**Background**
A rental firm hires out machines to towns, hospitals and event grounds that have to disinfect streets and yards. At present people walk with knapsack sprayers, in the fog they make. The firm wants a tracked disinfection spraying robot, driven by radio from outside the fog. Hirers will knock it against kerbs, hose it down and return it unrinsed.

**Goals**
- Wet both sides of a street in one pass, with a throw of at least 7 m in still air.
- Aim the spray remotely over at least 150° sideways, and from level to 50° up.
- Carry at least 50 litres, and spray for at least 30 minutes on one fill.
- Drive at 2.5 km/h or more. Filled, climb a 20° loading ramp and hold there without power.
- Run for 1.5 hours while driving on the level and spraying, at an average draw of 1,200 W.
- Let a yard fitter change any wheel or sprayer within an hour, with hand tools.

**Constraints**
- 100 robots a year.
- To fit the firm's vans: at most 1.7 m long, 1.1 m wide and 0.9 m high, with the spray aimed anywhere, and at most 300 kg filled.
- At least 100 mm of clearance between the tracks, even under shock loads.
- 48 V on board, to suit the depots' chargers.
- Outdoors from 0 to 40 °C, in rain and dilute disinfectant. Electrics to IP54.
- An emergency stop on the machine must end all travel and spraying without relying on software.
- Works cost of about €9,000 a robot, with no more than €30,000 of tooling.

The designer's answer:

**What the brief asks of the structure**

I estimate 187 kg empty. With 58 kg of solution, filled up into the neck, that is 245 kg, or 2,400 N. The kerb case I design for puts this whole weight on one road-wheel axle. On a 20° ramp the robot needs 2,400 × sin 20° = 820 N, plus about 230 N of rolling resistance (a tenth of the load).

**Decisions**

1. **Tank behind the batteries.** A tank above them would shorten the hull. But 50 litres over the batteries' area needs about 365 mm of height, which lifts the deck by some 230 mm and a raised sprayer to about 1.01 m. The van allows 0.9 m. In line, the deck stays at 480 mm.

2. **A wet bay and a dry bay.** Filling spills, so one sealed box would fail at its filler. A stepped bulkhead parts the hull, and its top stands 24 mm ahead of the deck port, under an unbroken foam bar. The tank's bay drains by a 60 mm hole and four of 16 mm. Only the dry bay and the separate units have to reach IP54.

3. **Lead-acid batteries.** Lithium would save mass, but by estimate the 300 kg limit doesn't need it and the cost aim speaks against it. Four 12 V, 45 Ah blocks weigh 56 kg.

4. **Welded sheet hull, local plates.** At 100 a year, laser-cut and bent steel needs no press tools. The skin is 2 mm, the belly 2.5; 6 mm doublers stand only where track frames and drives bolt on. They lead the moments to the belly and to straps across the hull. The deck lids are 2 mm aluminium.

5. **Sprung bogies.** Rigid axles would pass each kerb into the hull. An arm for each axle would need eight dampers; two bogies a side, each on a crank, need four. A stop pin limits each bogie's rocking. With the whole weight on one axle it takes 2,400 × 103 / 38 = 6.5 kN, or 65 MPa of shear in its two 8 mm spigots. The price is short travel: the rear bogies rise about 17 mm, the front ones 9 mm.

6. **Track frames that bolt on.** Each is a 40 × 40 × 2 tube on two outriggers. The foremost axle stands 111 mm ahead of the front outrigger, so the kerb case puts 2,400 × 602 / 491 = 2,940 N on that arm. This gives 2,940 N × 102 mm / 3,480 mm³ = 86 MPa at the flange. At peak drive the idler is pulled with 3.3 kN, twice the track's tension. Two outriggers share that, which adds 48 MPa. S235 yields at 235 MPa; the fatigue of the welds there still has to be worked out.

7. **Castor wheels.** The 130 mm road wheels are stock items rated at 150 kg. In the kerb case two of them carry 1,200 N each, or 122 kg. The 200 mm idlers are rated at 100 kg. They take 650 N each at the motors' lasting torque, but would take 1.67 kN at the full short peak, which is over their rating. A broken idler could let the robot slide down a ramp, so the motor controllers are set to 4.5 N m a motor. Even without losses that holds each sprocket to 4.5 × 20 = 90 N m, or 90 / 0.108 = 830 N an idler. The tension left in the track's slack run comes on top, and must be shown to stay under 150 N. The limit leaves less in hand for spot turns: 90 × 70 / 82 = 77 N m after losses, against up to 66. The other sums keep the full peak. They run in pairs, with the track's guide horns between them.

8. **Air-blast heads on the tail's corners.** One turret in the middle would have to swing from side to side. Two heads cover both sides at once. In each, 0.1 bar drives air through a 137 mm² throat at 129 m/s, about 18 L/s. A drilled 1 mm orifice meters about 0.66 L/min at 2 bar.

**Torque, axis by axis**

- **Sprockets.** Ten teeth of 68 mm give a radius of 108 mm. The ramp needs 1,050 / 2 × 0.108 = 57 N m each. A spot turn at a friction of 0.7 needs 53 to 66 N m, depending on how evenly the track spreads the load. The motor gives 4.1 N m × 20, less losses: 70 N m lasting, and 180 N m at peak. The peak pull of 1.67 kN acts 110 mm outside the hull, so the shaft has two 6206 bearings of its own. The outer one takes 1.67 × 102 / 38 = 4.5 kN, and the reducer is spared.
- **Brakes.** 4 N m × 20 / 0.108 m = 740 N a side, against 410 N on the ramp.
- **Pan.** 2.5 kg at 0.1 m on the ramp needs 0.8 N m; the servo gives 4. Two 6802 bearings, 58 mm apart between centres, carry the overhang.
- **Tilt.** A head taken as 2 kg needs 2.3 N m at 10° down; the servo gives 4.

**Stopping, power and leads**

- The stop button's first contact feeds the coils of the contactor and of a relay. Track motors, blowers, servos, pump and valve lose their supply without the processor. Its second contact feeds the brakes.
- An 80 A fuse and an isolator guard the 48 V side. Battery leads are 10 mm², motor leads 4 mm².
- Looms cross the bulkhead through slit foam and run over the tank. Each head has one plug at the tail.
- Liquid runs from a dip tube through filter, pump and valve to both heads, in 10 mm and then 6 mm hose.

**How the pieces are made**

- Hull, lids, plates and brackets: laser-cut, many of them bent. Holes that take a bush or thread are finished afterwards.
- Beams, posts, outriggers and crank webs: sawn tube. S235, because they are welded.
- Pins, axles, sleeves and bosses: turned from bright bar. The axles and most of the pins are C45.
- Sprockets: milled acetal on keyed steel hubs. Drive shafts: 42CrMo4, turned and ground.
- Tank: rotationally moulded HDPE, in a cheap mould that allows a closed shape with flutes.
- Head collars: moulded ABS. Backs, jets, control box and lid: printed PA12, without tools.
- Domes: spun stainless steel. Nozzles: turned aluminium, nickel plated.
- Bought: motors, reducers, brakes, dampers, wheels, tracks, servos, blowers, pump, valves and most electrics.

**Assembly and service**

1. Weld and coat the hull, track frames and crank forks.
2. Lower the gear motors in, then fit shafts and housings from outside.
3. Build each track frame on the bench with its inner wheels, and bolt it on with a socket that passes over the beam.
4. Close it with the rear plate. Push track and sprocket on together, add the front plate and outer wheels, and tension the track.
5. Fit the pan units, fan, vents, pump and valve, then tank, filter and straps.
6. Fit nose fittings, batteries, hold-down and electrics tray, plug in the looms, and set the motor controllers' torque limit.
7. Close the deck, mount the heads, test with water and try the stop.

The filter is reached through a screwed cover under the tail. The batteries lift out once the deck lids, the two straps above them, the tray and the hold-down are off.

**Check against the brief**

| Target | Verdict |
|---|---|
| Throw 7 m, both sides wetted in one pass | To be tested |
| Aim 150°, level to 50° | Met: 180°, and -10 to 60° |
| 50 litres | Met: about 55 (490 × 300 × 416 mm, less corners, flutes and walls) |
| 30 minutes a fill | Met by calculation: 55 / 1.32 = 42 min |
| 2.5 km/h | Met: 0.68 m × 75 rpm = 51 m/min, or 3.06 km/h |
| 20° ramp, climb and hold | Met by calculation, even with the larger batteries: 57 × 282 / 245 = 66 N m of 77, and brakes of 740 N a side against 470; grip in the wet to be tested |
| 1,200 W | To be tested: blowers 800, drives about 280, the rest about 120 |
| 1.5 hours | Missed on paper: 25 A leaves perhaps 70% of the rated capacity, 45 × 0.7 / 25 = 1.3 h, and 0 °C takes about a fifth of that. The blocks must grow to 75 Ah (75 × 0.7 × 0.8 / 25 = 1.7 h), which takes a larger bay and adds about 37 kg (56 × 30 / 45), so the load sums have to be redone, first for spot turns: up to 66 × 282 / 245 = 76 N m of 77 |
| Wheel or sprayer in an hour | To be tested; inner idlers and top rollers take longest |
| 1.7 × 1.1 × 0.9 m | Met as drawn: 1.52 × 0.95 × 0.78 m at the heads' worst positions; to be checked again with the larger battery bay |
| 300 kg filled | Met as drawn, by estimate: 245 kg. The larger batteries make it about 282, too near the limit for an estimate; to be weighed before release |
| 100 mm clearance | Met: 136 mm at rest, about 109 under the tail at the worst travel; the squeeze of tyres and track must be shown to lower the tail by less than the 9 mm left |
| 48 V | Met: 4 × 12 V. The firm must say whether its chargers suit lead-acid, the socket's pilot contact and the 15 A charging fuse |
| IP54; rain, disinfectant, 0 to 40 °C | IP54 missed as drawn: it must keep out a 1 mm wire, and the dry bay has three open 6 mm weep holes. They need dustproof drain plugs; the rest to be tested |
| Stop without software | Met by the circuit; to be tested |
| Cost and tooling | Not costed, so quotes are needed before release; lead-acid batteries, stock wheels, laser-cut sheet and printed parts serve it |

**Trade-offs I accept**

- The inner idlers and top rollers can't slide off their axles past the hull, so for these the rear plate has to come off after the track, and the axles draw outward, the idler's once its tension screw is turned out of it. The hull stands 110 mm from the track's middle and the last collar ends at 87, which leaves 23 mm for a nut 14 mm high, so the track frame stays on.
- The short suspension travel relies on slow driving.
- In the kerb case the front doublers rely on the skin welded to them; alone they would yield. This stays open: the stress in both together and in their welds must be worked out, and the doublers thickened if it is too high.
- The wet bay is coated steel, so scratches there need touching up between hires.

To the buyer: the model that follows doesn't yet have the larger batteries. They hold up its release, because you would get less than you asked for. So does the tension in the track's slack run until it is shown to be low enough, for safety on the ramp. The open weep holes and the front doublers hold it up too, as do the weighing and the quotes that the table asks for.

design.py (build123d, millimetres) builds the pieces and their assembly, and ends with product, the parts list, where each made piece names the folder of its shop programs. Its other words: bodies: what moves as one, the first standing still; joins: how the copies of a body hold; joints: a tree, each at 0 in the pose drawn; flexible: thin and springy; stops: copies that meet at the end of a range; loops: pins that close a linkage; couples: gears, screws, belts and cables; springs: their two ends; cables: drawn only; order: each copy with the way it comes from, and how far; show: about six seconds of the product at work; bends: pressed aside as the other moves; carries: the load of its use; yearly: how many are made in a year; spec: the ratings, loads, sizes and flows of such a product; drives: what moves each axis; tools: tool points with their payload. Part 1 of 5:

FILE: design.py
import math
from collections import defaultdict
from functools import cache

from build123d import *


# ---------------------------------------------------------------- sizes
# Places in the side view are (x, z); +x is the nose. "Out" is measured across from a track's middle.

# Hull
HALF, SKIN, BELLY_T, LID_T = 230, 2, 2.5, 2
INSIDE = HALF - SKIN
DECK, RIM = 480, 476
FLOOR = 145.5
TAIL, TAIL_BEVEL, TAIL_FOOT = -578, 52, 288
CHIN = (652, 269)
BROW_X = CHIN[0] - (RIM - CHIN[1])
SIDE_VIEW = [(TAIL + TAIL_BEVEL, RIM), (TAIL, RIM - TAIL_BEVEL), (TAIL, TAIL_FOOT), (TAIL + TAIL_FOOT - FLOOR, FLOOR), (CHIN[0] - CHIN[1] + FLOOR, FLOOR), CHIN, (BROW_X, RIM)]
CHEEK, BROW_SLOPE, BROW_LIP = 43, 22.5, 42
FACE_HALF = HALF - CHEEK
BROW_L = CHEEK / math.sin(math.radians(BROW_SLOPE))
FACE_L = math.dist(CHIN, (BROW_X, RIM)) - BROW_L * math.cos(math.radians(BROW_SLOPE))
NOSE = Plane(Vector(CHIN[0], 0, CHIN[1]) + Vector(1, 0, 1).normalized() * CHEEK, (0, 1, 0), (1, 0, 1))  # x across, y up the slope
BROW = Plane(NOSE.from_local_coords((0, FACE_L)), (0, 1, 0), Vector(0, 0, 1).rotate(Axis.Y, BROW_SLOPE))
BEVEL = Plane((TAIL + TAIL_BEVEL / 2, 0, RIM - TAIL_BEVEL / 2), (0, 1, 0), (-1, 0, 1))
SLOPE = Plane((TAIL, 0, TAIL_FOOT), (0, 1, 0), (-1, 0, -1))  # under the tail: x across, y down the slope
HATCH_W, HATCH_L, HATCH_GAP, HATCH_OPEN = 368, 178, 5, 70
OPENING, OPENING_AT, HATCH_FOAM = (330, 104), 89, (7, 6, 1.2)  # seal: width, height as drawn, wall
GRIP = (80, 20)  # the finger recess in the chin, under the hatch's edge
MAGNET, MAGNETS = (12, HATCH_GAP), [(x, 9) for x in (-120, 120)]
HINGE_Y, HINGE_PIN, HINGE_SCREWS, HINGE_SCREWS_AT = 148, (183, 3.4), (24, 15), 163
REAR_LID, FRONT_LID, LID_DROP, LID_PLAY = (TAIL + TAIL_BEVEL - 3, 226), (228, 438), 20, 0.3
LID_SCREW_Z, REAR_LID_SCREWS, FRONT_LID_SCREWS, DECK_SCREWS = 469, (-490, -152, 195), (238, 415), (240, 420)
PORT, PORT_D = -102, 244
SEAM_X, SEAM_TAB, DECK_FOAM = (REAR_LID[1] + FRONT_LID[0]) / 2, 12, (12, 3)  # foam: width, free thickness
FLOOR_TOP = FLOOR + BELLY_T
DOUBLER_T, FENCE_X, FENCE, FENCE_WALL = 6, 358, 20, (2, 3)
BULKHEAD_FOOT, BULKHEAD_X, BULKHEAD_JOG = 0, PORT + PORT_D / 2 + 24, (332, 352)  # it steps forward over the batteries, past the port
LOOM_Z, LOOM_Y, LOOM_SLOT, FOAM_T = 466, 142.5, (32, 5), 5
SWITCH_DEPTH, ISOLATOR_AT, CHARGE_AT = 52, (40, 85), (-50, 85)
DRAIN, DRAIN_D, SCUPPER_D, WEEP_D = (-60, 0), 60, 16, 6
SCUPPERS, WEEPS = [(x, y) for x in (-415, -16) for y in (-208, 208)], [(16, -219), (16, 219), (382, 0)]
SERVICE, SERVICE_AT, SERVICE_LAP = (340, 82), 62, 19  # the opening to filter, pump and tank outlet
FAN, FAN_BORE, FAN_PITCH, FAN_FLANGE = (80, 80, 25), 76.4, 71.5, 4
INLET_AT, VENT_AT, VENT = (455, 0), (-65, 426), (86, 86, 9)  # air comes in through the floor (x, y), and leaves high in the bulkhead (y, z)

# Nose and deck fittings
LAMP_AT, LAMP = (113, 58), (156, 50, 34)
CAMERA_AT, CAMERA, CAMERA_FEET = 135, (84, 38, 34), 44
ANTENNA_AT, ANTENNA_L = (159, 29), 198
BROW_GLAND = (0, 24)
GPS_AT, GPS_GLAND = (380, -134), (326, -140)
STOP_AT, STOP_DEPTH, HOSE_GLANDS, HEAD_SOCKET_Y = (62, 12), 36, {-1: -112, 1: 18}, 148

# Running gear
TRACK_Y, TRACK_W, PITCH, BELT_T, CORD, TREAD = 340, 170, 68, 12, 5, 13
HORN_H, HORN_OUT, HORN_BASE, HORN_TIP = 24, (23, 43), 38, 6  # pointed, so that they roll in between the sprocket's teeth
WHEEL_R, IDLER_R, WHEEL_W, IDLER_W, HUB_W, WHEEL_OUT = 65, 100, 31, 27, 29, 64.5
WHEEL_RIM, IDLER_RIM = 47, 84
AXLE_Z = TREAD + BELT_T + WHEEL_R
IDLER, ROLLER, SPROCKET = (-505, 130), (-76, 330), (452, 212)
BOGIE_HALF, BOGIE_T, BOGIE_OUT, BOGIE_STOP = 103, 4, 31, (15, 35)
BOGIE_ROCK = (7, 14)  # with the outer axle rising, and with the inner one
PLATE_T, PLATE_OUT = 4, 38
CHEEK_T, CHEEK_OUT, PIN_D, BUSH_D, BUSH_L, BUSH_FLANGE = 8, 21.5, 16, 18, 12, (24, 1)
CRANKS = {  # lean: the way that the lower arm points along x; lift: ends before an axle or a wheel reaches the frame or the sprocket
    "rear": dict(lean=-1, pivot=(-18, 180), foot=(-133, AXLE_Z), eye=(-60, 264), anchor=(66, 257), buffer=36, lift=(-6, 8)),
    "front": dict(lean=1, pivot=(165, 180), foot=(263, AXLE_Z), eye=(195, 265), anchor=(86, 257), buffer=22, lift=(-6, 5)),
}
CRANK_WEB, WEB_FROM_FOOT, VENT_HOLE = (30, 30, 2, 4), 62, 4  # the tube that joins a crank's cheeks
PIVOT_SLEEVE_D, PUNCH_HOLE, POST_DRAIN = 24, 8, 8
SPRING_PIN_D = 5  # nominal diameter: that of the drilled hole
SPRING_PIN_L = 24  # length
SPRING_PIN_WALL = 1  # wall thickness
SPRING_PIN_CHAMFER = 1  # length of the tapered ends
SPRING_PIN_SLOT = 0.6  # slot width, fitted
TUBE, TUBE_WALL, TUBE_R, CAP_T = 40, 2, 4, 2
BEAM_X, BEAM_Z, POST_X, POST_TOP, POST_WINDOW = (-300, 275), 180, 76, 312, (26, 36, 4.5)
POST_BOLT = (POST_X - 6, 295)
POST_SLEEVE = (14, 8.4, TUBE - 2 * TUBE_WALL)  # keeps that bolt from crushing the post
OUTRIGGERS, OUTRIGGER_Z = (-236, 255), BEAM_Z + TUBE
FLANGE, FLANGE_BOLTS, FLANGE_Z = (100, 80, 8), (72, 36), OUTRIGGER_Z + 12  # a socket reaches every bolt over the beam
BOSSES, SPACERS, BOSS_D = [(-258, 173), (-172, 186), (-152, 186)], [(-324, 203), (-172, 245)], 14
BLOCK_X, BLOCK, BLOCK_SCREWS, TENSION = -412, (60, 2 * PLATE_OUT, 30), 41, 20
AXLE_D, AXLE_BODY, AXLE_END, AXLE_THREAD, NECK_D = 12, 22, 104, 22, 16
SLEEVE_D, SLEEVE_BORE, SLEEVE_L = 17, 12.2, 13
CLAMP_FLANGE = (24, 5)  # diameter and thickness of an idler collar's foot
LEVER_PIN_D, STOP_PIN_D, STOP_SPIGOT_D, ANCHOR_D, ANCHOR_END = 12, 12, 8, 12, 35
SPRING_D, SPRING_WIRE, SPRING_COILS, SPRING_SEAT, DAMPER_TOP = 38, 6.5, 6, 18, 66
ROD_D, BUFFER_D = 8, 20
REAR_PLATE = [(-548, 102, 14), (-376, 108, 8), (-336, 142, 12), (-211, 154, 4), (-201, 161, 4), (-110, 157, 60), (12, 165, 22), (2, 203, 20), (-46, 219, 30), (-75, 262, 20),
              (-46, 352, 22), (-98, 358, 22), (-171, 285, 40), (-548, 152, 14)]
INNER_PLATE = [(-548, 102, 14), (-376, 108, 8), (-336, 142, 12), (-110, 157, 60), (6, 162, 18), (2, 203, 18), (-48, 232, 30), (-48, 354, 22), (-98, 358, 22), (-186, 258, 12),
               (-186, 198, 8), (-296, 198, 8), (-314, 221, 12), (-548, 152, 14)]
FRONT_PLATE = [(31, 249, 5), (46, 168, 20), (70, 140, 10), (112, 175, 14), (195, 155, 40), (358, 226, 8), (371, 275, 12), (182, 308, 60), (92, 297, 20), (65, 283, 10), (56, 264, 10)]
SIGHT_SLOT = (52, 74, 17)  # first angle, sweep, width

# Drive
TEETH, TOOTH_W, TOOTH_ROOT, TOOTH_OUT, DISC_R, DISC_T = 10, 26, 73, 36, 84, 24
SPROCKET_R = round(TEETH * PITCH / math.tau) - CORD
HUB_PCD, HUB_FLANGE, HUB_PILOT, HUB_BODY, HUB_RECESS = 60, (80, 12), (40, 18), 46, (84, 3)
SHAFT_D, SHAFT_END, SHAFT_COLLAR, KEY = 30, 25, 36, (8, 7, 4)
HOUSING_D, HOUSING_L, HOUSING_FLANGE, HOUSING_PILOT, HOUSING_PCD = 76, 66, (118, 12), (72, 7), 98
BEARING_6206, BEARING_GAP, SEAL = (30, 62, 16), 22, (30, 47, 7)
SHAFT_IN, SHAFT_SHOULDER, SHAFT_TIP = -104, 70, 115  # along the shaft from the hull's side
SHAFT_KEYS = [(-62, 50), (92.5, 40)]  # middle, length
REDUCER_OFFSET, REDUCER_DEPTH, MOTOR_BASE, MOTOR_D, MOTOR_L, MOTOR_BOLTS, RATIO = 45, 56, 80, 110, 120, 92, 20
BRAKE, BRAKE_PCD = (87, 40), 72

# Tank and plumbing
TANK_PAD, BEARERS_Y, BUFFERS_Z = (360, 30, 4), (-160, -56, 56, 160), (205, 300)  # rubber strips under the tank and ahead of it
TANK_X, TANK_TOP, TANK_HALF, TANK_WALL, TANK_R = (-494, BULKHEAD_FOOT - TANK_PAD[2]), 452, 208, 4, 24
TANK_FLOOR = FLOOR_TOP + TANK_PAD[2]
TANK_FLUTES, TANK_BUMPS = (FLANGE_BOLTS[0] / 2, 172), 108  # ahead of and behind the rear outrigger
NECK_X, NECK_OD, NECK_TOP, NECK_BORE = -124, 150, 481, 120
NECK_HOLE, NECK_PITCH, NECK_THREAD, GASKET_GAP = 140, 4, 19, 2.4
STRAPS, STRAP, STRAP_Z, LUG = (-410, *OUTRIGGERS), (30, 4), TANK_TOP + 3.5, (30, 17, 10)
OUTLET_AT, FLOAT_AT = (150, 312), (-330, 90)
PUMP_AT, PUMP_FEET, FILTER_AT, FILTER_FEET = (35, 374), (60, 50), (0, 312), 50  # (y, z) on the tail

# Spray heads: a head's z runs along its barrel and its y is up
PAN_X, PAN_Y, TILT_Z, TILT_AHEAD = -553, 195, 507, 14
PAN_POSE, PAN_RANGE, TILT_POSE, TILT_RANGE = {-1: 40, 1: 30}, (-35, 145), {-1: 25, 1: 19}, (-10, 60)  # pan: outward from astern
SERVO, SERVO_AXIS, HORN, HORN_PCD = (56, 30, 44), 15, (24, 3.5), 16
PAN_SHELF, PAN_BRACKET, PAN_SCREWS = 414, (48, 63, 84, 3), 56  # bracket: depth, height, width, thickness
PAN_BODY, PAN_FLANGE, PAN_PCD, PAN_SHAFT_D, PAN_DISC, DISC_PCD = (30, 63), (44, 8), 37, 15, (30, 8), 22
PAN_SHAFT_L, PAN_CLIP = 78, 63  # below the disc
CRADLE_W, MOUNT_T = 40, 3
HEAD_AT = (99, 68)  # the collar's middle above and ahead of the tilt axis
COLLAR_D, COLLAR_W, COLLAR_WALL, COLLAR_PCD, FOOT_W, FOOT_BACK, LUG_TOP = 146, 48, 2.5, 128, 90, 32, 112
DOME_R, DOME_H, DOME_T, DOME_FLAT, DOME_RIM, DOME_SEAT = 58, 72, 1, 25, 68, 20
NOZZLE, NOZZLE_PCD, NOZZLE_BORE, JET_AT = (48, 36, 90), 39, (30, 26), (36, 66)
THROAT_D, JET_TUBE_D, JET_END, TIP, ORIFICE = 16, 9, 84, (6, 10), 1
BACK_H, GRILLE_R = 16, 20
BLOWER_PCD = 84

# Electrics, all
BATTERY, BATTERY_X, BATTERY_Y, MAT_T = (165, 197, 170), (90, 260), 106.5, 2  # each pocket is 346 x 203, for two cases that may be 2 mm larger each way
BATTERY_PAD, PAD_R = (180, 14, 8), 3
RAIL, RAIL_T, RAIL_X, RAIL_Y = 15, 4, (BATTERY_X[0] - 55, BATTERY_X[1] + 55), 212.5
BATTERY_TOP = FLOOR_TOP + MAT_T + BATTERY[2]
HOLD_DOWN = (50, 30, 2, 4)
TRAY_X, TRAY_HALF, TRAY_LIP, TRAY_T = (BULKHEAD_X + SKIN, 347), 210, 27, 3
TRAY_TOP = BATTERY_TOP + HOLD_DOWN[1] + TRAY_T
BOARD, BOARD_T, BOARD_HOLES, BOARD_LIFT = (100, 160), 1.6, (56, 148), 9
BOARD_RESTS = (56, 54)  # posts under the board take the push on its plugs
BOX_X, BOX, BOX_WALL, BOX_EARS, BOX_CORNERS = 180, (120, 180, 52), 3, 196, (110, 170)
UNITS = {  # on the tray: places, size, distance between the two screws along x
    "Motor controller": ([(262, -157), (262, 157)], (130, 90, 46), 142),
    "Converter": ([(118, -160)], (100, 74, 32), 112),
    "Contactor": ([(300, 82)], (46, 46, 58), 60),
    "Fuse holder": ([(300, -80)], (46, 30, 28), 60),
    "Distribution block": ([(304, 32)], (46, 40, 24), 58),
    "Radio": ([(118, 160)], (80, 60, 24), 92),
}
PLUG_X = 41
PLUGS = {  # on the control board: edge (-1 toward the tail), y
    "supply": (-1, -64), "right pan": (-1, -49), "right tilt": (-1, -35), "valve": (-1, -21), "float": (-1, -8), "pump": (-1, 5), "stop": (-1, 18), "left tilt": (-1, 32), "left pan": (-1, 46), "radio": (-1, 61),
    "right drive": (1, -62), "gps": (1, -47), "right lamp": (1, -34), "video": (1, -21), "left lamp": (1, -8), "fan": (1, 5), "blowers": (1, 16), "block": (1, 29), "coil": (1, 44), "left drive": (1, 61),
}

UP, DOWN, AHEAD, ASTERN = (0, 0, 1), (0, 0, -1), (1, 0, 0), (-1, 0, 0)
ON_FLOOR = (Align.CENTER, Align.CENTER, Align.MIN)
HANGING = (Align.CENTER, Align.CENTER, Align.MAX)
CUT = Mode.SUBTRACT


# ---------------------------------------------------------------- sketches
def polar(radius, angle, about=(0, 0)):
    return (about[0] + radius * math.cos(math.radians(angle)), about[1] + radius * math.sin(math.radians(angle)))


def heading(a, b):
    return math.degrees(math.atan2(b[1] - a[1], b[0] - a[0]))


def grid(width, height, about=(0, 0)):
    return [(about[0] + i * width / 2, about[1] + k * height / 2) for i in (-1, 1) for k in (-1, 1)]


def ring(diameter, count, start=45, about=(0, 0)):
    return [polar(diameter / 2, start + 360 * k / count, about) for k in range(count)]


def outline(corners, plane=Plane.XY):
    """A closed sketch through corners (x, y) or (x, y, radius)."""
    with BuildSketch(plane) as sketch:
        make_face(Wire.make_polygon([c[:2] for c in corners]).edges())
        for corner in corners:
            if len(corner) > 2:
                fillet(sketch.vertices().sort_by_distance(corner[:2])[0], corner[2])
    return sketch.sketch


def folded(path, thickness, plane):
    """The section of a bent sheet that lies to the left of path; the inside radius is one thickness."""
    ways = [heading(a, b) for a, b in zip(path, path[1:])]
    near, far = [path[0]], [polar(thickness, ways[0] + 90, path[0])]
    for corner, before, after in zip(path[1:], ways, ways[1:]):
        turn = (after - before + 180) % 360 - 180
        near.append((*corner, thickness * (2 if turn > 0 else 1)))
        far.append((*polar(thickness / math.cos(math.radians(turn / 2)), before + 90 + turn / 2, corner), thickness * (1 if turn > 0 else 2)))
    return outline([*near, path[-1], polar(thickness, ways[-1] + 90, path[-1]), *far[::-1]], plane)


def tangents(circles):
    """For circles (centre, radius), counter-clockwise: the angle at which a taut band leaves each one."""
    return [heading(a, b) - math.degrees(math.acos((r - s) / math.dist(a, b))) for (a, r), (b, s) in zip(circles, circles[1:] + circles[:1])]


def wrapped(circles, plane=Plane.XY, grow=0):
    """The sketch inside a taut band round the circles."""
    leaves = tangents(circles)
    with BuildSketch(plane) as sketch:
        with BuildLine():
            for k, (centre, radius) in enumerate(circles):
                onward, size = circles[(k + 1) % len(circles)]
                wrap = (leaves[k] - leaves[k - 1]) % 360
                ThreePointArc(*[polar(radius + grow, leaves[k - 1] + share * wrap, centre) for share in (0, 0.5, 1)])
                Line(polar(radius + grow, leaves[k], centre), polar(size + grow, leaves[k], onward))
        make_face()
    return sketch.sketch


def arc_slot(centre, radius, start, swing, width, plane):
    with BuildSketch(plane) as sketch:
        with BuildLine():
            for edge, end, onward in ((-1, start, -90), (1, start + swing, 90)):
                ThreePointArc(*[polar(radius + edge * width / 2, start + share * swing, centre) for share in (0, 0.5, 1)])
                ThreePointArc(*[polar(width / 2, end + share * onward, polar(radius, end, centre)) for share in (0, 1, 2)])
        make_face()
    return sketch.sketch


def discs(centres, diameter, plane=Plane.XY):
    with BuildSketch(plane) as sketch:
        with Locations(*centres):
            Circle(diameter / 2)
    return sketch.sketch


def slab(size, about=(0, 0), plane=Plane.XY, radius=0):
    with BuildSketch(plane) as sketch:
        with Locations(about):
            RectangleRounded(*size[:2], radius) if radius else Rectangle(*size[:2])
    return sketch.sketch


def half_section(corners):
    """Corners (radius, z) of a round piece."""
    return outline(corners, Plane.XZ)


def both_ends(corners):
    """Corners (radius, z) above the middle, and their mirror image below it."""
    return [*corners, *[(c[0], -c[1], *c[2:]) for c in corners[::-1] if c[1]]]


def hexagon(across, plane=Plane.XY):
    with BuildSketch(plane) as sketch:
        RegularPolygon(across / 2, 6, major_radius=False)
    return sketch.sketch


def level(z):
    return Plane.XY.offset(z)


def cheek_plane(side):
    """A cheek of the nose: x away from its crease, the normal outward."""
    return Plane(NOSE.from_local_coords((side * FACE_HALF, 0)), NOSE.x_dir * side - NOSE.z_dir, NOSE.x_dir * side + NOSE.z_dir)


# ---------------------------------------------------------------- hull
CLINCH = {4: (5.4, 7.9), 5: (6.4, 8.7)}  # a clinch nut's hole and body
CLINCH_HOLE, WELD_NUT = CLINCH[5][0], (12.5, 17, 8)  # DIN 929 M10: hole, across flats, height
FRAME_BOLTS = [grid(*FLANGE_BOLTS, (x, FLANGE_Z)) for x in OUTRIGGERS]
HOUSING_BOLTS = ring(HOUSING_PCD, 4, about=SPROCKET)
TAIL_WALL = Plane((TAIL, 0, 0), (0, 1, 0), (1, 0, 0))  # (y, z)
BULKHEAD_WALL = Plane((BULKHEAD_X, 0, 0), (0, 1, 0), (1, 0, 0))  # (y, z)
PAN_BRACKET_Y = PAN_Y - SERVO[0] / 2 + SERVO_AXIS
PAN_BOLTS = {side: [(side * PAN_BRACKET_Y + k * PAN_SCREWS / 2, PAN_SHELF - PAN_BRACKET[1] / 2) for k in (-1, 1)] for side in (-1, 1)}
PUMP_SCREWS = grid(*PUMP_FEET, PUMP_AT)
FILTER_SCREWS = [(FILTER_AT[0] + k * FILTER_FEET / 2, FILTER_AT[1]) for k in (-1, 1)]
TRAY_SCREWS = [(k * 120, TRAY_TOP + 15) for k in (-1, 1)]
HATCH_SCREWS = [p for k in (-1, 1) for p in grid(*HINGE_SCREWS, (k * HINGE_Y, HINGE_SCREWS_AT))]
CAMERA_SCREWS = [(k * CAMERA_FEET / 2, CAMERA_AT) for k in (-1, 1)]
HINGE_STUDS = [(0, HINGE_SCREWS_AT + k * HINGE_SCREWS[1] / 2) for k in (-1, 1)]
SERVICE_SCREWS = [(x, SERVICE_AT + k * (SERVICE[1] / 2 + 10)) for x in (-160, 0, 160) for k in (-1, 1)]
INLET_SCREWS, VENT_SCREWS = (grid(FAN_PITCH, FAN_PITCH, at) for at in (INLET_AT, VENT_AT))


@cache
def make_hull_side():
    with BuildPart() as side:
        extrude(outline(SIDE_VIEW, Plane.XZ), SKIN / 2, both=True)
        extrude(discs([(x, LID_SCREW_Z) for x in REAR_LID_SCREWS + FRONT_LID_SCREWS], CLINCH_HOLE, Plane.XZ), SKIN, both=True, mode=CUT)
        extrude(discs(FRAME_BOLTS[0] + FRAME_BOLTS[1], 11, Plane.XZ), SKIN, both=True, mode=CUT)
        extrude(slab((SEAM_TAB + 0.6, 2 * LID_T), (SEAM_X, RIM), Plane.XZ), SKIN, both=True, mode=CUT)  # takes the seam strap
        extrude(discs(HOUSING_BOLTS, 9, Plane.XZ), SKIN, both=True, mode=CUT)
        extrude(discs([SPROCKET], HOUSING_PILOT[0] + 0.5, Plane.XZ), SKIN, both=True, mode=CUT)
    return side.part


def doubler_outline(middle):
    """Leads an outrigger's moment down to the belly and up to a strap, which ties the two sides."""
    half = [(46, FLOOR_TOP, 4), (62, OUTRIGGER_Z - 40, 20), (62, OUTRIGGER_Z + 44, 20), (LUG[0] / 2, STRAP_Z - LUG[2], 3)]
    return outline([(middle + k * x, z, r) for k in (1, -1) for x, z, r in half[::k]], Plane.XZ)


@cache
def make_rear_doubler():
    with BuildPart() as plate:
        extrude(doubler_outline(OUTRIGGERS[0]), DOUBLER_T / 2, both=True)
        extrude(discs(FRAME_BOLTS[0], WELD_NUT[0], Plane.XZ), DOUBLER_T, both=True, mode=CUT)
    return plate.part


@cache
def make_front_doubler():
    start, end = OUTRIGGERS[1], SPROCKET[0] + 66
    with BuildPart() as plate:
        extrude(doubler_outline(start), DOUBLER_T / 2, both=True)
        extrude(slab((end - start, 130), ((start + end) / 2, FLOOR_TOP + 65), Plane.XZ, 6), DOUBLER_T / 2, both=True)
        extrude(discs(FRAME_BOLTS[1], WELD_NUT[0], Plane.XZ), DOUBLER_T, both=True, mode=CUT)
        extrude(slab((70, 90), (352, FLOOR_TOP + 65), Plane.XZ, 15), DOUBLER_T, both=True, mode=CUT)
        extrude(discs(HOUSING_BOLTS, 9.5, Plane.XZ), DOUBLER_T, both=True, mode=CUT)
        extrude(discs([SPROCKET], HOUSING_PILOT[0] + 1, Plane.XZ), DOUBLER_T, both=True, mode=CUT)
    return plate.part


@cache
def make_belly():
    chin = Plane(NOSE.origin, NOSE.x_dir, NOSE.y_dir)  # its y runs back from the nose's face
    under = SKIN * math.sqrt(2)
    with BuildPart() as belly:
        extrude(folded([*SIDE_VIEW[2:5], polar(CHEEK - SKIN, 45, CHIN)], BELLY_T, Plane.XZ), INSIDE, both=True)
        for k in (-1, 1):
            extrude(outline([(k * (FACE_HALF - under), 0), (k * HALF, 0), (k * HALF, CHEEK + under)], chin), 2 * BELLY_T, both=True, mode=CUT)
        extrude(slab((GRIP[0], 2 * (SWITCH_DEPTH + SKIN)), plane=chin, radius=2), 2 * BELLY_T, both=True, mode=CUT)  # finger recess
        extrude(discs([DRAIN], DRAIN_D, level(FLOOR)), BELLY_T, mode=CUT)  # clears the tank's plug
        extrude(discs(SCUPPERS, SCUPPER_D, level(FLOOR)), BELLY_T, mode=CUT)  # drain the wet bay's corners
        extrude(discs(WEEPS, WEEP_D, level(FLOOR)), BELLY_T, mode=CUT)  # let condensate out of the dry bay, on both sides of the cross member
        extrude(discs([INLET_AT], FAN_BORE, level(FLOOR)), BELLY_T, mode=CUT)
        extrude(discs(INLET_SCREWS, 4.5, level(FLOOR)), BELLY_T, mode=CUT)
        extrude(slab(SERVICE, (0, SERVICE_AT), SLOPE, 12), -BELLY_T, mode=CUT)
        extrude(discs(SERVICE_SCREWS, CLINCH_HOLE, SLOPE), -BELLY_T, mode=CUT)
    return belly.part


@cache
def make_service_cover():
    with BuildPart() as cover:
        extrude(slab([size + 2 * SERVICE_LAP for size in SERVICE], (0, SERVICE_AT), radius=12), LID_T)
        extrude(discs(SERVICE_SCREWS, 6), LID_T, mode=CUT)
    return cover.part


@cache
def make_tail():
    pan_holes = [(k * PAN_Y, 0.5) for k in (-1, 1)]
    with BuildPart() as tail:
        extrude(folded([*SIDE_VIEW[:2], (TAIL, TAIL_FOOT + BELLY_T * 0.75)], SKIN, Plane.XZ), INSIDE, both=True)
        with BuildSketch(BEVEL):
            with Locations(*pan_holes):
                SlotOverall(PAN_BODY[0] * 1.6, PAN_BODY[0] + 2, rotation=90)
            with Locations(STOP_AT):
                Circle(22.3 / 2)  # 22 mm control device
            with Locations(*[(y, 0) for y in HOSE_GLANDS.values()]):
                Circle(12.2 / 2)
            with Locations((-HEAD_SOCKET_Y, 0), (HEAD_SOCKET_Y, 0)):
                Circle(16.2 / 2)
        extrude(amount=-SKIN, mode=CUT)
        extrude(discs(PAN_BOLTS[-1] + PAN_BOLTS[1] + PUMP_SCREWS + FILTER_SCREWS, 5.5, TAIL_WALL), SKIN, mode=CUT)
    return tail.part


@cache
def make_nose():
    """Face, brow and lip in one strip, with a cheek folded down on each side; the slits beside the brow are drawn open, and are welded shut before painting."""
    knee, tip = (BROW.origin.X, BROW.origin.Z), (NOSE.origin.X, NOSE.origin.Z)
    setback = 2 * SKIN * math.tan(math.radians(22.5))
    cheek_w, slit = (CHEEK - SKIN / 2) * math.sqrt(2), 2
    cheek_l = FACE_L + (CHEEK - SKIN / 2) / math.tan(math.radians(BROW_SLOPE))
    with BuildPart() as nose:
        extrude(folded([tip, knee, (BROW_X, RIM), (BROW_X - BROW_LIP, RIM)], SKIN, Plane.XZ), INSIDE - 0.3, both=True)
        for k in (-1, 1):
            extrude(outline([(k * (FACE_HALF - setback), -1), (k * HALF, -1), (k * HALF, FACE_L + 2), (k * (FACE_HALF - setback), FACE_L + 2)], NOSE), 2 * SKIN, both=True, mode=CUT)
            extrude(outline([(k * (FACE_HALF - setback), 1), (k * HALF, 1), (k * HALF, BROW_L - 2), (k * (INSIDE - 0.3), BROW_L - 2), (k * (FACE_HALF - setback), 1.5)], BROW), 2 * SKIN, both=True, mode=CUT)
        for k in (-1, 1):
            across = Plane(NOSE.origin, NOSE.x_dir * k, NOSE.y_dir * -k)
            extrude(folded([polar(setback + 1, -45, (FACE_HALF, 0)), (FACE_HALF, 0), (FACE_HALF - setback - 1, 0)], SKIN, across), FACE_L - slit, dir=NOSE.y_dir)
            corners = [(setback + 0.5, 0), (cheek_w, 0), (cheek_w, k * (cheek_l - slit)), (setback + 0.5, k * (FACE_L + 1))]
            extrude(outline(corners, cheek_plane(k)), SKIN, dir=-cheek_plane(k).z_dir)
            extrude(discs([(ANTENNA_AT[1], k * ANTENNA_AT[0])], 8.3, cheek_plane(k)), 2 * SKIN, both=True, mode=CUT)
        extrude(slab(OPENING, (0, OPENING_AT), NOSE, 10), -SKIN, mode=CUT)
        extrude(slab((GRIP[0], 2 * GRIP[1]), plane=NOSE, radius=SKIN), -SKIN, mode=CUT)  # finger recess
        extrude(discs([(k * HINGE_Y, y) for k in (-1, 1) for _, y in HINGE_STUDS], 4.5, NOSE), -SKIN, mode=CUT)
        extrude(discs([(k * LAMP_AT[0], LAMP_AT[1]) for k in (-1, 1)], 12.5, BROW), -SKIN, mode=CUT)
        extrude(discs([BROW_GLAND], 12.2, BROW), -SKIN, mode=CUT)
        extrude(discs([(DECK_SCREWS[1], 0)], CLINCH_HOLE, level(RIM)), -SKIN, mode=CUT)
    return nose.part


@cache
def make_bulkhead():
    """Parts the wet bay, which has the whole port over it, from the dry one; its step sheds spills toward the tank."""
    path = [(BULKHEAD_X, RIM), (BULKHEAD_X, BULKHEAD_JOG[1]), (BULKHEAD_FOOT, BULKHEAD_JOG[0]), (BULKHEAD_FOOT, FLOOR_TOP)]
    with BuildPart() as bulkhead:
        extrude(folded(path, SKIN, Plane.XZ), INSIDE, both=True)
        for k in (-1, 1):
            extrude(slab((LOOM_SLOT[0] + 8, 34), (k * LOOM_Y, RIM), BULKHEAD_WALL, 6), SKIN, mode=CUT)
        for centres, diameter in ((TRAY_SCREWS, CLINCH_HOLE), ([VENT_AT], FAN_BORE), (VENT_SCREWS, CLINCH[4][0])):
            extrude(discs(centres, diameter, BULKHEAD_WALL), SKIN, mode=CUT)
    return bulkhead.part


@cache
def make_switch_panel():
    across = Plane(NOSE.origin, NOSE.y_dir, NOSE.x_dir)
    with BuildPart() as panel:
        extrude(folded([(BELLY_T, -SWITCH_DEPTH - 30), (BELLY_T, -SWITCH_DEPTH), (140, -SWITCH_DEPTH)][::-1], SKIN, across), 95, both=True)
        extrude(discs([ISOLATOR_AT, CHARGE_AT], 22.3, NOSE.offset(-SWITCH_DEPTH)), -SKIN, mode=CUT)
    return panel.part


@cache
def make_grip_wall():
    """Closes the finger recess between nose, belly and switch panel."""
    half, depth = GRIP[0] / 2 + SKIN, GRIP[1] + SKIN
    with BuildPart() as wall:
        extrude(folded([(half, BELLY_T), (half, depth), (-half, depth), (-half, BELLY_T)], SKIN, level(-SWITCH_DEPTH)), SWITCH_DEPTH - SKIN, dir=UP)
    return wall.part


def tube(width, height, wall, radius):
    with BuildSketch() as section:
        RectangleRounded(width, height, radius)
        RectangleRounded(width - 2 * wall, height - 2 * wall, radius - wall, mode=CUT)
    return section.sketch


FENCE_L = 2 * (INSIDE - DOUBLER_T)


@cache
def make_cross_member():
    with BuildPart() as member:
        extrude(tube(FENCE, FENCE, *FENCE_WALL), FENCE_L)
    return member.part


@cache
def make_battery_rail():
    with BuildPart() as rail:
        extrude(slab((RAIL_X[1] - RAIL_X[0], RAIL_T), (sum(RAIL_X) / 2, 0)), FENCE)
    return rail.part


@cache
def make_battery_keel():
    with BuildPart() as keel:
        extrude(slab((RAIL_X[1] - RAIL_X[0], RAIL), (sum(RAIL_X) / 2, 0)), RAIL)
        extrude(discs([(x, 0) for x in BATTERY_X], 8), RAIL, mode=CUT)  # M8
    return keel.part


LUG_SCREW_Y = INSIDE - LUG[1] + 7


@cache
def make_strap_lug():
    with BuildPart() as lug:
        Box(*LUG, align=HANGING)
        extrude(discs([(0, LUG_SCREW_Y - INSIDE + LUG[1] / 2)], 6), -LUG[2], mode=CUT)  # M6
    return lug.part


def lid_section(start):
    out = HALF + LID_PLAY + LID_T
    return folded([(out, DECK - LID_DROP), (out, DECK), (-out, DECK), (-out, DECK - LID_DROP)], LID_T, Plane.YZ.offset(start))


@cache
def make_rear_lid():
    with BuildPart() as lid:
        extrude(lid_section(REAR_LID[0]), REAR_LID[1] - REAR_LID[0], dir=AHEAD)
        extrude(discs([(PORT, 0)], PORT_D, level(DECK)), -LID_T, mode=CUT)
        extrude(discs([(x, LID_SCREW_Z) for x in REAR_LID_SCREWS], 6, Plane.XZ), 2 * HALF, both=True, mode=CUT)
    return lid.part


@cache
def make_front_lid():
    with BuildPart() as lid:
        extrude(lid_section(FRONT_LID[0]), FRONT_LID[1] - FRONT_LID[0], dir=AHEAD)
        extrude(discs([(x, 0) for x in DECK_SCREWS], 6, level(DECK)), -LID_T, mode=CUT)
        extrude(discs([GPS_GLAND], 12.2, level(DECK)), -LID_T, mode=CUT)
        extrude(discs([(x, LID_SCREW_Z) for x in FRONT_LID_SCREWS], 6, Plane.XZ), 2 * HALF, both=True, mode=CUT)
    return lid.part


@cache
def make_seam_strap():
    """Lies in notches of the hull's sides, flush with them; both lids seal on it."""
    with BuildPart() as strap:
        extrude(folded([(SEAM_X + 27, RIM), (SEAM_X - 25, RIM), (SEAM_X - 25, RIM - 16)], LID_T, Plane.XZ), INSIDE - 5, both=True)
        extrude(slab((28, 2 * INSIDE - 1), (SEAM_X, 0), level(RIM)), -LID_T)
        extrude(slab((SEAM_TAB, 2 * HALF), (SEAM_X, 0), level(RIM)), -LID_T)
        extrude(discs([(DECK_SCREWS[0], 0)], CLINCH_HOLE, level(RIM)), -LID_T, mode=CUT)
    return strap.part


SEAL_TOP, DECK_SPACER = level(DECK - LID_T), (10, 5.3, DECK - LID_T - RIM)


def foam_frame(lid, windows):
    """Under a lid that runs between two x; each window runs between two x as well."""
    with BuildSketch(SEAL_TOP) as foam:
        add(slab((lid[1] - lid[0], 2 * HALF), (sum(lid) / 2, 0), radius=2))
        for start, end in windows:
            add(slab((end - start, 2 * (HALF - DECK_FOAM[0])), ((start + end) / 2, 0), radius=6), mode=CUT)
    return foam.sketch


@cache
def make_rear_seal():
    """3 mm foam in a gap of 2; its middle bar lies on the bulkhead and parts the wet bay from the dry one."""
    width = DECK_FOAM[0]
    with BuildPart() as seal:
        extrude(foam_frame(REAR_LID, [(REAR_LID[0] + width, BULKHEAD_X - width / 2), (BULKHEAD_X + width / 2, REAR_LID[1] - width)]), -DECK_FOAM[1])
    return seal.part


@cache
def make_front_seal():
    with BuildPart() as seal:
        extrude(foam_frame(FRONT_LID, [(DECK_SCREWS[0] + 10, DECK_SCREWS[1] - 10)]), -DECK_FOAM[1])
        extrude(discs([(x, 0) for x in DECK_SCREWS], DECK_SPACER[0], SEAL_TOP), -DECK_FOAM[1], mode=CUT)
    return seal.part


@cache
def make_loom_grommet():
    """Foam that keeps a loom off the bulkhead's edge; slit from above to lay the loom in."""
    with BuildPart() as grommet:
        extrude(slab((LOOM_SLOT[0] + 28, 28), (0, RIM - 14), radius=2), FOAM_T)
        extrude(slab(LOOM_SLOT, (0, LOOM_Z), radius=2), FOAM_T, mode=CUT)
    return grommet.part


@cache
def make_hatch():
    with BuildPart() as hatch:
        extrude(slab((HATCH_W, HATCH_L), (0, HATCH_L / 2), radius=2), SKIN)
        extrude(discs(HATCH_SCREWS + CAMERA_SCREWS, 4.5), SKIN, mode=CUT)
    return hatch.part


@cache
def make_hatch_seal():
    """A hollow strip stuck round the opening, 7 mm in a gap of 5. Its 30 N give 2.8 N m against 9.4 N m of the two magnets, and the hatch opens with 45 N at the recess."""
    width, thick, wall = HATCH_FOAM  # drawn half squeezed, 0.5 into the nose and 0.5 into the hatch

    def band(inset):
        with BuildSketch(level(inset)) as sketch:
            for grow, mode in ((width - inset, Mode.ADD), (inset, CUT)):
                add(slab([size + 2 * grow for size in OPENING], (0, OPENING_AT), radius=10 + grow), mode=mode)
        return sketch.sketch

    with BuildPart() as seal:
        extrude(band(0), thick)
        extrude(band(wall), thick - 2 * wall, mode=CUT)
        extrude(discs([(0, thick / 2)], 2, Plane.XZ.offset(OPENING[1] / 2 - OPENING_AT)), 2 * wall, mode=CUT)  # lets its air out
    return seal.part


@cache
def make_magnet():
    with BuildPart() as magnet:
        Cylinder(MAGNET[0] / 2, MAGNET[1], align=ON_FLOOR)
    return magnet.part


HINGE_HOLES, HINGE_BOSS, HINGE_STUD_L = grid(*HINGE_SCREWS, (0, HINGE_SCREWS_AT)), 0.4, 10


@cache
def make_hinge_base():
    """The fixed leaf of a friction hinge, with its pin, its stop and two M4 studs."""
    with BuildPart() as leaf:
        extrude(slab((36, 28), (0, HINGE_PIN[0] - 20)), 1.8)
        for k in (-1, 1):
            extrude(outline([(HINGE_PIN[0] - 8, 0), (HINGE_PIN[0] + 9, 0), (HINGE_PIN[0] + 9, 1), (HINGE_PIN[0], 1.8), (HINGE_PIN[0] - 8, 1.8)], Plane.YZ.offset(k * 14)), 4, both=True)
            extrude(discs([HINGE_PIN], 6.4, Plane.YZ.offset(k * 14)), 4, both=True)
        extrude(discs([HINGE_PIN], 3, Plane.YZ), 14, both=True)
        extrude(slab((36, 4), (0, HINGE_PIN[0] + 7)), 1)
        extrude(discs(HINGE_HOLES, 8.2), 1.8, mode=CUT)
        extrude(discs(HINGE_STUDS, 4), -HINGE_STUD_L)
    return leaf.part


@cache
def make_hinge_leaf():
    lug = [Vector(y - HINGE_PIN[0], z - HINGE_PIN[1]).rotate(Axis.Z, HATCH_OPEN) + Vector(*HINGE_PIN) for y, z in ((HINGE_PIN[0] + 2, 1), (HINGE_PIN[0] + 7, 1), (HINGE_PIN[0] + 7, 3), (HINGE_PIN[0] + 2, 4.5))]
    with BuildPart() as leaf:
        extrude(slab((36, 25), (0, HINGE_PIN[0] - 19), level(2)), HATCH_GAP - 2)
        extrude(slab((19.6, 8), (0, HINGE_PIN[0] - 4), level(2)), HATCH_GAP - 2)
        extrude(discs([HINGE_PIN], 6.4, Plane.YZ), 9.8, both=True)
        extrude(outline([(p.X, p.Y) for p in lug], Plane.YZ), 9.8, both=True)
        extrude(discs([HINGE_PIN], 3.1, Plane.YZ), 10, both=True, mode=CUT)
        extrude(discs(HINGE_HOLES, 6.6, level(HINGE_BOSS)), 2)
        extrude(discs(HINGE_HOLES, 4), HATCH_GAP, mode=CUT)  # M4
    return leaf.part


# ---------------------------------------------------------------- nose and deck fittings (bought)
LAMP_LIFT, LAMP_FRONT = 5, -20


@cache
def make_lamp():
    """A six-LED work light on a hollow M12 stud; it shines toward -y."""
    width, depth, height = LAMP
    with BuildPart() as lamp:
        with BuildSketch(level(LAMP_LIFT)):
            with BuildLine():
                Polyline((-width / 2, LAMP_FRONT + 22), (-width / 2, LAMP_FRONT), (width / 2, LAMP_FRONT), (width / 2, LAMP_FRONT + 22))
                ThreePointArc((width / 2, LAMP_FRONT + 22), (0, LAMP_FRONT + depth), (-width / 2, LAMP_FRONT + 22))
            make_face()
        extrude(amount=height)
        chamfer(lamp.edges().group_by(Axis.Z)[-1], 2.5)
        for k in range(-8, 9):  # cooling fins
            extrude(slab((3, depth), (8 * k, LAMP_FRONT + 10 + depth / 2), level(LAMP_LIFT + height)), -2, mode=CUT)
        extrude(slab((width - 14, height - 11), (0, LAMP_LIFT + height / 2), Plane.XZ.offset(-LAMP_FRONT), 3), -6, mode=CUT)
        for k in (-1, 1):  # end caps: seam, slot and screw
            extrude(slab((1, 2 * depth), (k * (width / 2 - 12), 0), level(LAMP_LIFT + height)), -2.5, mode=CUT)
            end = Plane((k * width / 2, LAMP_FRONT + 12, LAMP_LIFT + height / 2), (0, 1, 0), (k, 0, 0))
            extrude(slab((10, height - 10), plane=end, radius=4), -3, mode=CUT)
            extrude(discs([(0, 0)], 8, end), -3)
            extrude(hexagon(4, end), -2, mode=CUT)
        extrude(slab((50, 26), radius=5), LAMP_LIFT)
        extrude(discs([(0, 0)], 12), -12)
    return lamp.part


@cache
def make_lamp_reflector():
    face = Plane.XZ.offset(-LAMP_FRONT - 1.5)
    with BuildPart() as reflector:
        extrude(slab((LAMP[0] - 14, LAMP[2] - 11), (0, LAMP_LIFT + LAMP[2] / 2), face, 3), -4.5)
        with Locations(face):
            with Locations(*[(22 * (k - 2.5), LAMP_LIFT + LAMP[2] / 2) for k in range(6)]):
                Cone(3, 9, 3.5, align=HANGING, mode=CUT)
    return reflector.part


CAMERA_MID, CAMERA_LIGHTS = 34, 54
CAMERA_FACE = Plane(Vector(0, 0, CAMERA_MID) + Vector(0, -1, 1).normalized() * 14, (1, 0, 0), (0, -1, 1))


@cache
def make_camera():
    """A camera with two lights in its yoke; it looks level when its foot lies on the hatch."""
    with BuildPart() as camera:
        extrude(slab(CAMERA, plane=CAMERA_FACE, radius=15), -CAMERA[2])
        chamfer(camera.faces().sort_by(Axis((0, 0, 0), CAMERA_FACE.z_dir))[-1].edges(), 2)
        extrude(discs([(k * CAMERA_LIGHTS / 2, 0) for k in (-1, 1)], 22, CAMERA_FACE), -4, mode=CUT)
        extrude(discs([(0, 0)], 14, CAMERA_FACE), -2, mode=CUT)
        extrude(slab((CAMERA[0] + 5, 14), radius=2), 5)
        for k in (-1, 1):
            extrude(wrapped([((0, 7), 6), ((4, CAMERA_MID - 4), 8)], Plane.YZ.offset(k * (CAMERA[0] / 2 + 0.5))), 2, both=True)
            extrude(discs([(4, CAMERA_MID - 4)], 9, Plane.YZ.offset(k * (CAMERA[0] / 2 + 3))), 2.5, both=True)
            extrude(hexagon(3, Plane((k * (CAMERA[0] / 2 + 5.5), 4, CAMERA_MID - 4), UP, (k, 0, 0))), -2, mode=CUT)
            extrude(slab((3, 14), (k * 13, CAMERA[1] / 2), CAMERA_FACE.offset(-22), 1), -6)  # clips for its lead
        extrude(discs([(k * CAMERA_FEET / 2, 0) for k in (-1, 1)], 4), 5, mode=CUT)  # M4
    return camera.part


@cache
def make_camera_light():
    with BuildPart() as light:
        revolve(half_section([(0, -4), (11, -4), (11, -0.5), (9.5, -0.5), (3, -3), (0, -3)]), Axis.Z)
    return light.part


@cache
def make_antenna():
    with BuildPart() as antenna:
        revolve(half_section([(0, -12), (4, -12), (4, 0), (6.5, 0), (6.5, 16), (5.5, 17), (6.5, 18), (6, 115), (4, 135), (3.2, ANTENNA_L, 2), (0, ANTENNA_L)]), Axis.Z)
    return antenna.part


@cache
def make_gps():
    with BuildPart() as puck:
        revolve(half_section([(0, 0), (27, 0, 3), (27, 11, 6), (15, 15), (0, 15)]), Axis.Z)
    return puck.part


# ---------------------------------------------------------------- track frame and running gear
PIVOTS, SLEEVE_HOLE, BOSS_HOLE, ANCHOR_HOLE = [crank["pivot"] for crank in CRANKS.values()], PIVOT_SLEEVE_D + 0.2, BOSS_D + 0.2, ANCHOR_D + 0.2
POST_FOOT = BEAM_Z + TUBE / 2
ANCHOR_Z = CRANKS["rear"]["anchor"][1]
OUTRIGGER_L = TRACK_Y + TUBE / 2 - CAP_T - HALF - FLANGE[2]


@cache
def make_beam():
    with BuildPart() as beam:
        extrude(Plane((BEAM_X[0], 0, BEAM_Z), (0, 1, 0), AHEAD) * tube(TUBE, TUBE, TUBE_WALL, TUBE_R), BEAM_X[1] - BEAM_X[0])
        extrude(discs(PIVOTS, SLEEVE_HOLE, Plane.XZ), TUBE, both=True, mode=CUT)
        extrude(discs([(x, 0) for x, _ in PIVOTS], PUNCH_HOLE, level(BEAM_Z)), TUBE, both=True, mode=CUT)  # a punch reaches the cross pins
        extrude(discs([(POST_X, 0)], POST_DRAIN, level(BEAM_Z)), TUBE, both=True, mode=CUT)  # drains the post
        extrude(discs(BOSSES, BOSS_HOLE, Plane.XZ), TUBE, both=True, mode=CUT)
    return beam.part


@cache
def make_pivot_sleeve():
    """Welded through the beam, dressed flush, and then reamed for the crank pin."""
    with BuildPart() as sleeve:
        revolve(hollow(PIVOT_SLEEVE_D, PIN_D, -TUBE / 2, TUBE / 2), Axis.Z)
        extrude(discs([(0, 0)], SPRING_PIN_D, Plane.XZ), PIVOT_SLEEVE_D, both=True, mode=CUT)
    return sleeve.part


@cache
def make_post():
    with BuildPart() as post:
        extrude(tube(TUBE, TUBE, TUBE_WALL, TUBE_R), POST_TOP - POST_FOOT)
        extrude(slab(POST_WINDOW, (0, ANCHOR_Z - POST_FOOT), Plane.YZ, POST_WINDOW[2]), TUBE, both=True, mode=CUT)
        extrude(discs([(c["anchor"][0] - POST_X, ANCHOR_Z - POST_FOOT) for c in CRANKS.values()], ANCHOR_HOLE, Plane.XZ), TUBE, both=True, mode=CUT)
        extrude(discs([(POST_BOLT[0] - POST_X, POST_BOLT[1] - POST_FOOT)], 9, Plane.XZ), TUBE, both=True, mode=CUT)
    return post.part


@cache
def make_outrigger():
    with BuildPart() as outrigger:
        extrude(tube(TUBE, TUBE, TUBE_WALL, TUBE_R), OUTRIGGER_L)
    return outrigger.part


@cache
def make_tube_cap():
    with BuildPart() as cap:
        extrude(slab((TUBE - 1, TUBE - 1), radius=TUBE_R), CAP_T)
    return cap.part


@cache
def make_frame_flange():
    with BuildPart() as flange:
        extrude(slab(FLANGE, radius=8), FLANGE[2])
        extrude(discs(grid(*FLANGE_BOLTS), 11), FLANGE[2], mode=CUT)
        extrude(discs([(0, OUTRIGGER_Z - FLANGE_Z)], 12), FLANGE[2], mode=CUT)  # vents the tube
    return flange.part


TAP_DRILL = {3: 2.5, 4: 3.3, 5: 4.2, 6: 5, 8: 6.8, 10: 8.5, 12: 10.2}
COARSE = {3: 0.5, 4: 0.7, 5: 0.8, 6: 1, 8: 1.25, 10: 1.5, 12: 1.75}
EDGE, BREAK = 0.5, 0.3


def drilled(thread, depth):
    """How deep the drill's full diameter goes for a blind thread."""
    return depth + 3 * COARSE[thread]


def blind_thread(thread, depth, face, way=-1):
    """Corners (radius, z) of a tapped hole, from the drill's point out to its mouth at z = face."""
    core, full = TAP_DRILL[thread] / 2, drilled(thread, depth)
    return [(0, face + way * (full + 0.6 * core)), (core, face + way * full), (core, face + way * depth), (thread / 2, face + way * depth), (thread / 2, face)]


PINS = {  # diameter, half the length, thread at each end, its depth
    "Frame boss": (BOSS_D, PLATE_OUT, 6, 14),
    "Plate spacer": (BOSS_D, PLATE_OUT, 6, 14),
    "Crank pin": (PIN_D - 0.05, PLATE_OUT, 10, 18),
    "Bogie pin": (PIN_D - 0.05, BOGIE_OUT, 8, 15),
    "Damper pin": (LEVER_PIN_D - 0.05, CHEEK_OUT, 8, 13),
}


@cache
def make_pin(name):
    diameter, half, thread, depth = PINS[name]
    with BuildPart() as pin:
        revolve(half_section(both_ends([*blind_thread(thread, depth, half), (diameter / 2 - EDGE, half), (diameter / 2, half - EDGE)])), Axis.Z)
    return pin.part


@cache
def make_crank_pin():
    with BuildPart() as pin:
        add(make_pin("Crank pin"))
        extrude(discs([(0, 0)], SPRING_PIN_D, Plane.XZ), PIN_D, both=True, mode=CUT)  # a spring pin locks it in its sleeve
    return pin.part


STOP_PIN_END = BOGIE_OUT + BOGIE_T
STOP_SPIGOT = [(STOP_SPIGOT_D / 2 - EDGE, STOP_PIN_END), (STOP_SPIGOT_D / 2, STOP_PIN_END - EDGE), (STOP_SPIGOT_D / 2, BOGIE_OUT), (STOP_PIN_D / 2, BOGIE_OUT)]


@cache
def make_stop_pin():
    with BuildPart() as pin:
        revolve(half_section(both_ends([(0, STOP_PIN_END), *STOP_SPIGOT])), Axis.Z)
    return pin.part


ANCHOR_TAP, ANCHOR_THREAD, RELIEF, RELIEF_R, WASHER_M8 = (8, 14), 8, 2, 3.1, (16, 8.4, 1.6)
ANCHOR_HEAD = [(NECK_D / 2 - EDGE, PLATE_OUT), (NECK_D / 2, PLATE_OUT - EDGE)]
ANCHOR_SHANK = [(ANCHOR_D / 2 - 0.02, -TUBE / 2), (ANCHOR_D / 2 - 0.02, TUBE / 2), (NECK_D / 2, TUBE / 2)]
ANCHOR_TIP = [(ANCHOR_THREAD / 2 - 1, -ANCHOR_END), (ANCHOR_THREAD / 2, 1 - ANCHOR_END)]


@cache
def make_anchor_pin():
    """A nut and washer tighten on its shoulder, so the post isn't crushed; its head carries the front plate."""
    relief = [(ANCHOR_THREAD / 2, -TUBE / 2 - RELIEF), (RELIEF_R, -TUBE / 2 - RELIEF), (RELIEF_R, -TUBE / 2)]
    with BuildPart() as pin:
        revolve(half_section([(0, -ANCHOR_END), *ANCHOR_TIP, *relief, *ANCHOR_SHANK, *ANCHOR_HEAD[::-1], *blind_thread(*ANCHOR_TAP, PLATE_OUT)[::-1]]), Axis.Z)
    return pin.part


STUD = [(AXLE_D / 2 - 1.2, AXLE_END), (AXLE_D / 2 - 0.005, AXLE_END - 1.2)]


def stud(shoulder):
    """Corners of an axle's end: a 6001 bearing seat and an M12 thread."""
    return [(0, AXLE_END), *STUD, (STUD[-1][0], shoulder)]


HUB_IN = WHEEL_OUT - HUB_W / 2
COLLAR_L, BOGIE_SLEEVE_L = HUB_IN - PLATE_OUT - PLATE_T, HUB_IN - BOGIE_OUT - BOGIE_T
IDLER_BODY = PLATE_OUT - 0.1


@cache
def make_bogie_axle():
    with BuildPart() as axle:
        Box(AXLE_BODY, AXLE_BODY, 2 * BOGIE_OUT)
        revolve(half_section(both_ends(stud(BOGIE_OUT))), Axis.Z)
    return axle.part

@cache
def make_roller_axle():
    with BuildPart() as axle:
        revolve(half_section(both_ends([*stud(PLATE_OUT), (AXLE_BODY / 2, PLATE_OUT)])), Axis.Z)
    return axle.part


@cache
def make_idler_axle():
    """Its wheel nuts clamp it to both plates once the track is tensioned; drawn just slack."""
    with BuildPart() as axle:
        revolve(half_section(both_ends([*stud(IDLER_BODY), (AXLE_BODY / 2, IDLER_BODY)])), Axis.Z)
        extrude(discs([(0, 0)], 12, Plane.YZ), AXLE_BODY, both=True, mode=CUT)  # M12 for the tension screw
    return axle.part


@cache
def make_sleeve(length):
    with BuildPart() as sleeve:
        revolve(half_section([(SLEEVE_BORE / 2, 0), (SLEEVE_D / 2 - BREAK, 0), (SLEEVE_D / 2, BREAK), (SLEEVE_D / 2, length - BREAK), (SLEEVE_D / 2 - BREAK, length), (SLEEVE_BORE / 2, length)]), Axis.Z)
    return sleeve.part


CLAMP_NOSE = [(SLEEVE_D / 2 - BREAK, COLLAR_L), (SLEEVE_D / 2, COLLAR_L - BREAK), (SLEEVE_D / 2, CLAMP_FLANGE[1]), (CLAMP_FLANGE[0] / 2 - BREAK, CLAMP_FLANGE[1]), (CLAMP_FLANGE[0] / 2, CLAMP_FLANGE[1] - BREAK)]


@cache
def make_idler_collar():
    """Its flange bridges the tension slot and clamps the plate; its nose bears on the bearing's inner ring."""
    rim, bore = CLAMP_FLANGE[0] / 2, SLEEVE_BORE / 2
    with BuildPart() as collar:
        revolve(half_section([*CLAMP_NOSE, (rim, BREAK), (rim - BREAK, 0), (bore, 0), (bore, COLLAR_L)]), Axis.Z)
    return collar.part


BLOCK_TAP, BLOCK_BORE = (8, 14), 12.5
BLOCK_HOLES = [(BLOCK_X + k * BLOCK_SCREWS / 2, IDLER[1]) for k in (-1, 1)]


@cache
def make_tension_block():
    with BuildPart() as block:
        Box(*BLOCK)
        extrude(discs([(0, 0)], BLOCK_BORE, Plane.YZ), BLOCK[0], both=True, mode=CUT)
        for x in (-BLOCK_SCREWS / 2, BLOCK_SCREWS / 2):
            for k in (-1, 1):
                hole = Plane((x, k * PLATE_OUT, 0), AHEAD, (0, k, 0))
                revolve(hole * half_section([*blind_thread(*BLOCK_TAP, 0), (0, 0)]), Axis(hole.origin, hole.z_dir), mode=CUT)
    return block.part


def rear_plate_holes():
    with BuildSketch(Plane.XZ) as holes:
        for centres, diameter in ((BOSSES + SPACERS, 6.6), (BLOCK_HOLES, 9), ([CRANKS["rear"]["pivot"]], 11), ([ROLLER], SLEEVE_BORE + 0.2)):
            with Locations(*centres):
                Circle(diameter / 2)
        with Locations(IDLER):
            SlotOverall(2 * TENSION + AXLE_D, AXLE_D + 0.4)
    return holes.sketch


@cache
def make_rear_plate():
    with BuildPart() as plate:
        extrude(outline(REAR_PLATE, Plane.XZ), PLATE_T / 2, both=True)
        extrude(rear_plate_holes(), PLATE_T, both=True, mode=CUT)
    return plate.part


@cache
def make_inner_plate():
    with BuildPart() as plate:
        extrude(outline(INNER_PLATE, Plane.XZ), PLATE_T / 2, both=True)
        extrude(wrapped([((-108, 215), 30), ((-92, 282), 20)], Plane.XZ), PLATE_T, both=True, mode=CUT)
        extrude(rear_plate_holes(), PLATE_T, both=True, mode=CUT)
    return plate.part


@cache
def make_front_plate():
    crank = CRANKS["front"]
    with BuildPart() as plate:
        extrude(outline(FRONT_PLATE, Plane.XZ), PLATE_T / 2, both=True)
        extrude(arc_slot(crank["pivot"], math.dist(crank["pivot"], crank["eye"]), *SIGHT_SLOT, Plane.XZ), PLATE_T, both=True, mode=CUT)
        extrude(discs([crank["pivot"]], 11, Plane.XZ), PLATE_T, both=True, mode=CUT)
        extrude(discs([c["anchor"] for c in CRANKS.values()], 9, Plane.XZ), PLATE_T, both=True, mode=CUT)
    return plate.part


def stop_pin(crank):
    return (crank["foot"][0] - crank["lean"] * BOGIE_STOP[0], AXLE_Z + BOGIE_STOP[1])


def bogie_range(crank):
    """About +y, which lowers a bogie's front axle."""
    up, down = BOGIE_ROCK[::crank["lean"]]
    return [-up, down]


@cache
def make_crank_cheek(which):
    crank = CRANKS[which]
    pivot, foot, eye = crank["pivot"], crank["foot"], crank["eye"]
    reach, play = math.hypot(*BOGIE_STOP), 0.6
    middle = heading(foot, stop_pin(crank)) - sum(bogie_range(crank)) / 2
    swing = sum(BOGIE_ROCK) / 2 - math.degrees(play / 2 / reach)
    with BuildPart() as cheek:
        extrude(wrapped([(pivot, 22), (foot, 20)], Plane.XZ), CHEEK_T / 2, both=True)
        extrude(wrapped([(pivot, 22), (eye, 13)], Plane.XZ), CHEEK_T / 2, both=True)
        extrude(wrapped([(foot, 20), (polar(reach, middle - swing, foot), 15), (polar(reach, middle + swing, foot), 15)], Plane.XZ), CHEEK_T / 2, both=True)
        extrude(arc_slot(foot, reach, middle - swing, 2 * swing, STOP_PIN_D + play, Plane.XZ), CHEEK_T, both=True, mode=CUT)  # ends the bogie's rocking
        extrude(discs([pivot, foot], BUSH_D, Plane.XZ), CHEEK_T, both=True, mode=CUT)
        extrude(discs([eye], 8.5, Plane.XZ), CHEEK_T, both=True, mode=CUT)
    return cheek.part


@cache
def make_crank_web():
    """Makes one fork of two cheeks, so that a side load bears on the bushes as a couple 51 mm wide."""
    with BuildPart() as web:
        extrude(tube(*CRANK_WEB), CHEEK_OUT, both=True)
        extrude(discs([(0, 0)], VENT_HOLE, Plane.YZ), CRANK_WEB[0], mode=CUT)  # vent and drain
    return web.part


@cache
def make_bogie_plate():
    half = [(BOGIE_HALF + 15, -15, 14), (BOGIE_HALF + 15, 15, 14), (50, 20, 10), (26, 53, 14)]
    with BuildPart() as plate:
        extrude(outline([*half, *[(-x, z, r) for x, z, r in half[::-1]]], Plane.XZ), BOGIE_T / 2, both=True)
        for centres, diameter in (([(-BOGIE_HALF, 0), (BOGIE_HALF, 0)], SLEEVE_BORE + 0.2), ([(0, 0)], 8.5), ([(-BOGIE_STOP[0], BOGIE_STOP[1])], STOP_SPIGOT_D + 0.2)):
            extrude(discs(centres, diameter, Plane.XZ), BOGIE_T, both=True, mode=CUT)
    return plate.part


BEARING_6001 = (12, 28, 8)
HUB_SEAT, HUB_WAIST, SEAT_FLOOR = BEARING_6001[1] / 2 - 0.04, 12.9, HUB_W / 2 - BEARING_6001[2]
WHEEL_SEAT = [(HUB_SEAT + EDGE, HUB_W / 2), (HUB_SEAT, HUB_W / 2 - EDGE), (HUB_SEAT, SEAT_FLOOR), (HUB_WAIST + 0.1, SEAT_FLOOR)]
HUB_SECTION = [(HUB_WAIST, 0), *WHEEL_SEAT[::-1], (17.6, HUB_W / 2)]
WHEEL_WEB, WHEEL_RIBS, WHEEL_BEAD, TREAD_GROOVE = 4, 8, 29, (3, 1)


def tyre_seat(rim, half):
    """Corners of a rim's outside, with the rib that keys the tyre."""
    return [(rim, half), (rim + 0.4, 1.6), (rim + 3, 1.4), (rim + 3.1, 0)]
